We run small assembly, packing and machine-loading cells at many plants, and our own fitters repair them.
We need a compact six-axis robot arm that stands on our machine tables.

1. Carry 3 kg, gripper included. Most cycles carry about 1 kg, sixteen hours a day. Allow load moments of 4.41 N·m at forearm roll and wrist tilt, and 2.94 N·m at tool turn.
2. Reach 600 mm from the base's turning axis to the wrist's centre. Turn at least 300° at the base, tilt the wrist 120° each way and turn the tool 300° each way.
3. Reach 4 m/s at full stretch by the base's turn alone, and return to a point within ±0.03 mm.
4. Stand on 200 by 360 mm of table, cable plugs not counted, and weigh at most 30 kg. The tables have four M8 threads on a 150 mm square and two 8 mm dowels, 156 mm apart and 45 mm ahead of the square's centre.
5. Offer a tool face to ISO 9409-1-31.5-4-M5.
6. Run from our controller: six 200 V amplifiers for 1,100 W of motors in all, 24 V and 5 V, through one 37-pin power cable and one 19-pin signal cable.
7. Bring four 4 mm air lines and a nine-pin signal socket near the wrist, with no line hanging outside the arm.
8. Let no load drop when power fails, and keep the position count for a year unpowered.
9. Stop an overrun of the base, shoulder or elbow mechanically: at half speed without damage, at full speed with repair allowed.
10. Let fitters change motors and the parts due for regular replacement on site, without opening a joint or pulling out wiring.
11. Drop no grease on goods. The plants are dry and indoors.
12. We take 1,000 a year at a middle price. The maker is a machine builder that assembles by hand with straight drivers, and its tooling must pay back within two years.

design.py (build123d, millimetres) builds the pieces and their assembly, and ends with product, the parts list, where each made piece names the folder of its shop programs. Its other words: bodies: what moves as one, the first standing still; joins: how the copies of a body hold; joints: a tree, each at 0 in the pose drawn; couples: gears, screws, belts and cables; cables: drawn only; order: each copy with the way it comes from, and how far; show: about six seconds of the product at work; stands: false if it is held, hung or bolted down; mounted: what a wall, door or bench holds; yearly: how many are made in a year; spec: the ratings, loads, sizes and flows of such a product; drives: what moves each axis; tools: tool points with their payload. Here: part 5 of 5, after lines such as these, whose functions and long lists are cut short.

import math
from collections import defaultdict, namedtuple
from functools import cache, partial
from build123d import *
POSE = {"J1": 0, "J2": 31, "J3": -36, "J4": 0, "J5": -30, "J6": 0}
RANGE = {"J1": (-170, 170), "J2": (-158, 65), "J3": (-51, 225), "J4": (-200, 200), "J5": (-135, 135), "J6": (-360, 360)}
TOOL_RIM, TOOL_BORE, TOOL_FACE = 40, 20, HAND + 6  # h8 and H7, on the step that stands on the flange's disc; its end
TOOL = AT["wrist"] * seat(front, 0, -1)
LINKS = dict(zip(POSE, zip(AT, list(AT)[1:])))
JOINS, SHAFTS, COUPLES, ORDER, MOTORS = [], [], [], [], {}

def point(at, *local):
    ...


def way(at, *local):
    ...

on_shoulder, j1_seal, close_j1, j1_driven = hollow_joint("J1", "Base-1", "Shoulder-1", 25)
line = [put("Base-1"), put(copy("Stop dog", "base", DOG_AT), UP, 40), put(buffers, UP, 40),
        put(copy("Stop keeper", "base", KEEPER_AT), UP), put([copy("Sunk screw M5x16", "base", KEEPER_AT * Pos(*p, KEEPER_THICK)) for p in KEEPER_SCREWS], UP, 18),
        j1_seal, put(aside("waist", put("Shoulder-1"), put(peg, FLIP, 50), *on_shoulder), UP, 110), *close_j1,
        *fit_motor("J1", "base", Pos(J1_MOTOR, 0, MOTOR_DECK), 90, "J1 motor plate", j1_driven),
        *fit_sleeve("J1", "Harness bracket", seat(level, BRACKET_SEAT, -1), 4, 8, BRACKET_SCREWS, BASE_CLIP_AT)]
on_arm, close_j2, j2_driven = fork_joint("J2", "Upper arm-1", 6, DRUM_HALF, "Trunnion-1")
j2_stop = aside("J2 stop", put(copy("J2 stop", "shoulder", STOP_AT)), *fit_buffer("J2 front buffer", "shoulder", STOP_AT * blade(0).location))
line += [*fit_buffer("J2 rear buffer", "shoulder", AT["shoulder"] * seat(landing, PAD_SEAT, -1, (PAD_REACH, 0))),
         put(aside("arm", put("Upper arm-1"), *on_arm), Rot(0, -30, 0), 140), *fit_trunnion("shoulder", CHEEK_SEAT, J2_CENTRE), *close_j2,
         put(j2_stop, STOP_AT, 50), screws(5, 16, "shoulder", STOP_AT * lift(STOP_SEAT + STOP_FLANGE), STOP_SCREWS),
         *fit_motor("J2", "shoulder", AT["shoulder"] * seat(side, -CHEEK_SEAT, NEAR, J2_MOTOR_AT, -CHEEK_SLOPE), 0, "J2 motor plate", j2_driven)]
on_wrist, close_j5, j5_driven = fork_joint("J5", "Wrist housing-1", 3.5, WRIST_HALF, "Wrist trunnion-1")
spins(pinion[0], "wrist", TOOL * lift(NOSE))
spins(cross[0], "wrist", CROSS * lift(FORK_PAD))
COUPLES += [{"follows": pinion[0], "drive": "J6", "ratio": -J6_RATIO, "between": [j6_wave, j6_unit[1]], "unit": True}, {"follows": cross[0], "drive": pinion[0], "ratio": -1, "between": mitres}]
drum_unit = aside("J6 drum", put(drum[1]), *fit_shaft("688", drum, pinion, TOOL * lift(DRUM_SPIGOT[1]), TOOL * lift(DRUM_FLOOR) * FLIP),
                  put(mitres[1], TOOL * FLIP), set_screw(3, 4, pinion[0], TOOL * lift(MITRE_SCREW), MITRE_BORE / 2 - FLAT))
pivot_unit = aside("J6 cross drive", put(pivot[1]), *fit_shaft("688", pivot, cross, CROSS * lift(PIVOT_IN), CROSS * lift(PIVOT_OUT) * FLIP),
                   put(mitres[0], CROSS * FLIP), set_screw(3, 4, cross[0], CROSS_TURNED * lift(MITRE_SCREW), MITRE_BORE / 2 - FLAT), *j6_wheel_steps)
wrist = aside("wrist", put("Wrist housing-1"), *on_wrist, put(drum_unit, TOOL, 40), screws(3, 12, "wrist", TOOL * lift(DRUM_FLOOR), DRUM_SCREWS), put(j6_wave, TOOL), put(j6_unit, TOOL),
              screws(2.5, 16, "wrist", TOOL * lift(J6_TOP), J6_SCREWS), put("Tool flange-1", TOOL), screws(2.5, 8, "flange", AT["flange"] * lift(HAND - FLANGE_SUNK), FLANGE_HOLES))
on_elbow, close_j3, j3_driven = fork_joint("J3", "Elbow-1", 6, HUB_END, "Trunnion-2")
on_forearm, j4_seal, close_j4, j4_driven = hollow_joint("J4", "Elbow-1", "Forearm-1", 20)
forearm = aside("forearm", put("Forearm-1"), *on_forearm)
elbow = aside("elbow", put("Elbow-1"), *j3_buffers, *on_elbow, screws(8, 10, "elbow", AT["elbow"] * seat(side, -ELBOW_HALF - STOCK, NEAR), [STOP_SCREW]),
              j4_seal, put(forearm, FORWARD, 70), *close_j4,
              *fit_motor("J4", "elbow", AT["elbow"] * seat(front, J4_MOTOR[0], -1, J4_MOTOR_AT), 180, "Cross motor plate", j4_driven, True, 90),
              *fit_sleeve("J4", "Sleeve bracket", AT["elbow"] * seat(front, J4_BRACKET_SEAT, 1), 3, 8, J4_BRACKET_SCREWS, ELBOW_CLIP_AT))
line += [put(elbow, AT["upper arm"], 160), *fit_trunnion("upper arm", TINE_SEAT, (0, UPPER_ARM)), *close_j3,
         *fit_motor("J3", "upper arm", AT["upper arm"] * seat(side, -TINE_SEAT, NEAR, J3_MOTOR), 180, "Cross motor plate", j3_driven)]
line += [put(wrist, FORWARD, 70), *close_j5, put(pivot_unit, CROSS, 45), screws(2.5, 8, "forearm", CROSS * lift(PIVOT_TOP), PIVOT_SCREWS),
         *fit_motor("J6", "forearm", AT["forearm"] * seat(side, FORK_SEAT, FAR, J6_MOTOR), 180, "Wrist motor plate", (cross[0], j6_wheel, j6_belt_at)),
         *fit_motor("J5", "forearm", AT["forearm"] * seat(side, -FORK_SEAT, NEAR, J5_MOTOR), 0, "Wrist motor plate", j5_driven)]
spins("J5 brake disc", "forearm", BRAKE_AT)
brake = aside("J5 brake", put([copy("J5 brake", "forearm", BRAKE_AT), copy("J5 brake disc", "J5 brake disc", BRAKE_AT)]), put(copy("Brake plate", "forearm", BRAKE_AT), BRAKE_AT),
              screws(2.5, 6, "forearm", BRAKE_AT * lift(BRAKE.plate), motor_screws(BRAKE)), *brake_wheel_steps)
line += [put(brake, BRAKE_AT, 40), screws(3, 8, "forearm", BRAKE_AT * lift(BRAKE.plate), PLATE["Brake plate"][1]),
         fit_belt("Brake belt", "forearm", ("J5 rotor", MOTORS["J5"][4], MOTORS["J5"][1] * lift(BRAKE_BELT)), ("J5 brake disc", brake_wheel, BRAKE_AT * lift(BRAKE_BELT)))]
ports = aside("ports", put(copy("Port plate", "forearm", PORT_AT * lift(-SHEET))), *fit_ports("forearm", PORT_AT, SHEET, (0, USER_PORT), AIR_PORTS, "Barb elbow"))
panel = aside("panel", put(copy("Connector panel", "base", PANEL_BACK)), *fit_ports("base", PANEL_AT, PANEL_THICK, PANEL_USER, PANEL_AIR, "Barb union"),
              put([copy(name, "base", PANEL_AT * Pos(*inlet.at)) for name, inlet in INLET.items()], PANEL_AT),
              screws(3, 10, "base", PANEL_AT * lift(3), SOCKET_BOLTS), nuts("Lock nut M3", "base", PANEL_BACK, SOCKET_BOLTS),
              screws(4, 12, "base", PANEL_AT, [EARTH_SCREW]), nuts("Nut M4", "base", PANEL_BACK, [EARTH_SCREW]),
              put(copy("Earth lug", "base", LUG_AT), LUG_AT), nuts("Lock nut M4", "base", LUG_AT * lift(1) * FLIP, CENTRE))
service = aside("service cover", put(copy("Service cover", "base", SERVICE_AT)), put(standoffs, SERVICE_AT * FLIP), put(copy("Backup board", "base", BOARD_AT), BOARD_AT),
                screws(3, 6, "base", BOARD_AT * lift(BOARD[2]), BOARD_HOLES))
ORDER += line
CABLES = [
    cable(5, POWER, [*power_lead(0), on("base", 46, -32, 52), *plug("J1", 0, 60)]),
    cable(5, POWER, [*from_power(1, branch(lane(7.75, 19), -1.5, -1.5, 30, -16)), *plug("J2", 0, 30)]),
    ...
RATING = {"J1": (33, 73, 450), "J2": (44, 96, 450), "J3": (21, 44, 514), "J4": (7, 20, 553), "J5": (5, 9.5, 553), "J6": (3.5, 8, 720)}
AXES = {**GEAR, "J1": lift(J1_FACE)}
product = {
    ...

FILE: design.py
    # The ranges are the controller's. Two degrees past each end J1's peg meets the buffered dog; half a degree past them J2 and J3 meet their buffers.
    "joints": [{"name": j, "type": "hinge", "on": LINKS[j][0], "moves": LINKS[j][1], "at": point(AXES[j]), "axis": way(AXES[j]), "range": [end - POSE[j] for end in RANGE[j]]} for j in POSE] + SHAFTS,
    "couples": COUPLES,
    # J2 and J3 are braked in their motors, J5 by the shaft brake on the second belt.
    "drives": [{"joint": j, "by": MOTORS[j][3], "rated": rated, "peak": peak, "speed": speed, "brake": j in ("J2", "J3", "J5"), **({"with": "J5"} if j == "J6" else {})}
               for j, (rated, peak, speed) in RATING.items()],
    "tools": [{"on": "Tool flange-1", "at": point(TOOL, 0, 0, TOOL_FACE), "payload_kg": 3}],
    # All rails come from the controller's cabinet, whose stop button cuts the six amplifiers and the brakes' 24 V.
    # 200 V three-phase, power socket, one amplifier and one four-core lead a motor (ETFE 0.25 thick, 600 V), in the order of the list:
    #   J1 and J2 2.8 A, 8.5 A peak, 0.5 mm2; J3 1.4 A, 4.2 A peak, 0.3 mm2; J4, J5 and J6 0.6 A, 1.8 A peak, 0.14 mm2.
    # 24 V 1 A, power socket: brake outputs to J2 (0.3 A) and J3 (0.25 A), as a pair in their motors' leads;
    #   to the J5 brake (0.13 A), two-core lead 7; motors-on output to the lamp (0.02 A), leads 8 and 9.
    # 5 V 0.6 A and six data pairs, one an amplifier, signal socket, lead 16 to the backup board; from there leads 10 to 15 to the encoders of J1 to J6.
    # 3.6 V 0.3 mA, four cells, lead 17 to the backup board, and through its diode to the encoders' backup line.
    # Earth, 0.75 mm2: lead 18 from the power socket to its own stud on the panel; leads 24 to 28 from there, lug to lug,
    #   to a bare face in base, shoulder, upper arm, elbow and forearm. Each motor's earth core has its own pin; 33 pins are used.
    # User wiring, 30 V 1 A: lead 19 from D-sub to D-sub. Leads 20 to 23 are the air tubes, 0.59 MPa.
    # The leads are threaded up from the base with their motor plugs on, the air tubes last; the D-sub's contacts are pushed home afterwards.
    # They lie loose and greased where they twist, along J1 to J4. Each passes a clip before it reaches a plug, lug or barb, and there the bundle
    #   is wrapped in silicone sheet until the clip squeezes it; they are drawn without slack, wraps and plugs
    "cables": CABLES,
    "order": ORDER,
    "show": [{"move": {"J1": 45, "J2": -65, "J3": 25, "J5": -15}, "seconds": 1.2},
             {"move": {"J2": -85, "J3": 28, "J5": 2, "J6": 90}, "seconds": 0.7},
             {"move": {"J1": 0, "J2": -35, "J3": 65, "J4": 110, "J5": 80, "J6": -90}, "seconds": 1.2},
             {"move": {"J1": -60, "J4": -110, "J5": -40, "J6": 280}, "seconds": 1.2},
             {"move": {"J1": -130, "J2": -85, "J3": 28, "J4": 0, "J5": 2, "J6": 0}, "seconds": 1.2},
             {"move": {"J1": 0, "J2": 0, "J3": 0, "J5": 0}, "seconds": 1.2}],
    "stands": False,
    "mounted": ["Base-1"],
    "spec": {"grams": 27000, "volts": 200, "watts": 1100, "mates": [["Tool flange-1", "PCD 31.5"]],
             "loads": [{"joint": "J4", "newton_metres": 4.41}, {"joint": "J5", "newton_metres": 4.41}, {"joint": "J6", "newton_metres": 2.94}]},
}
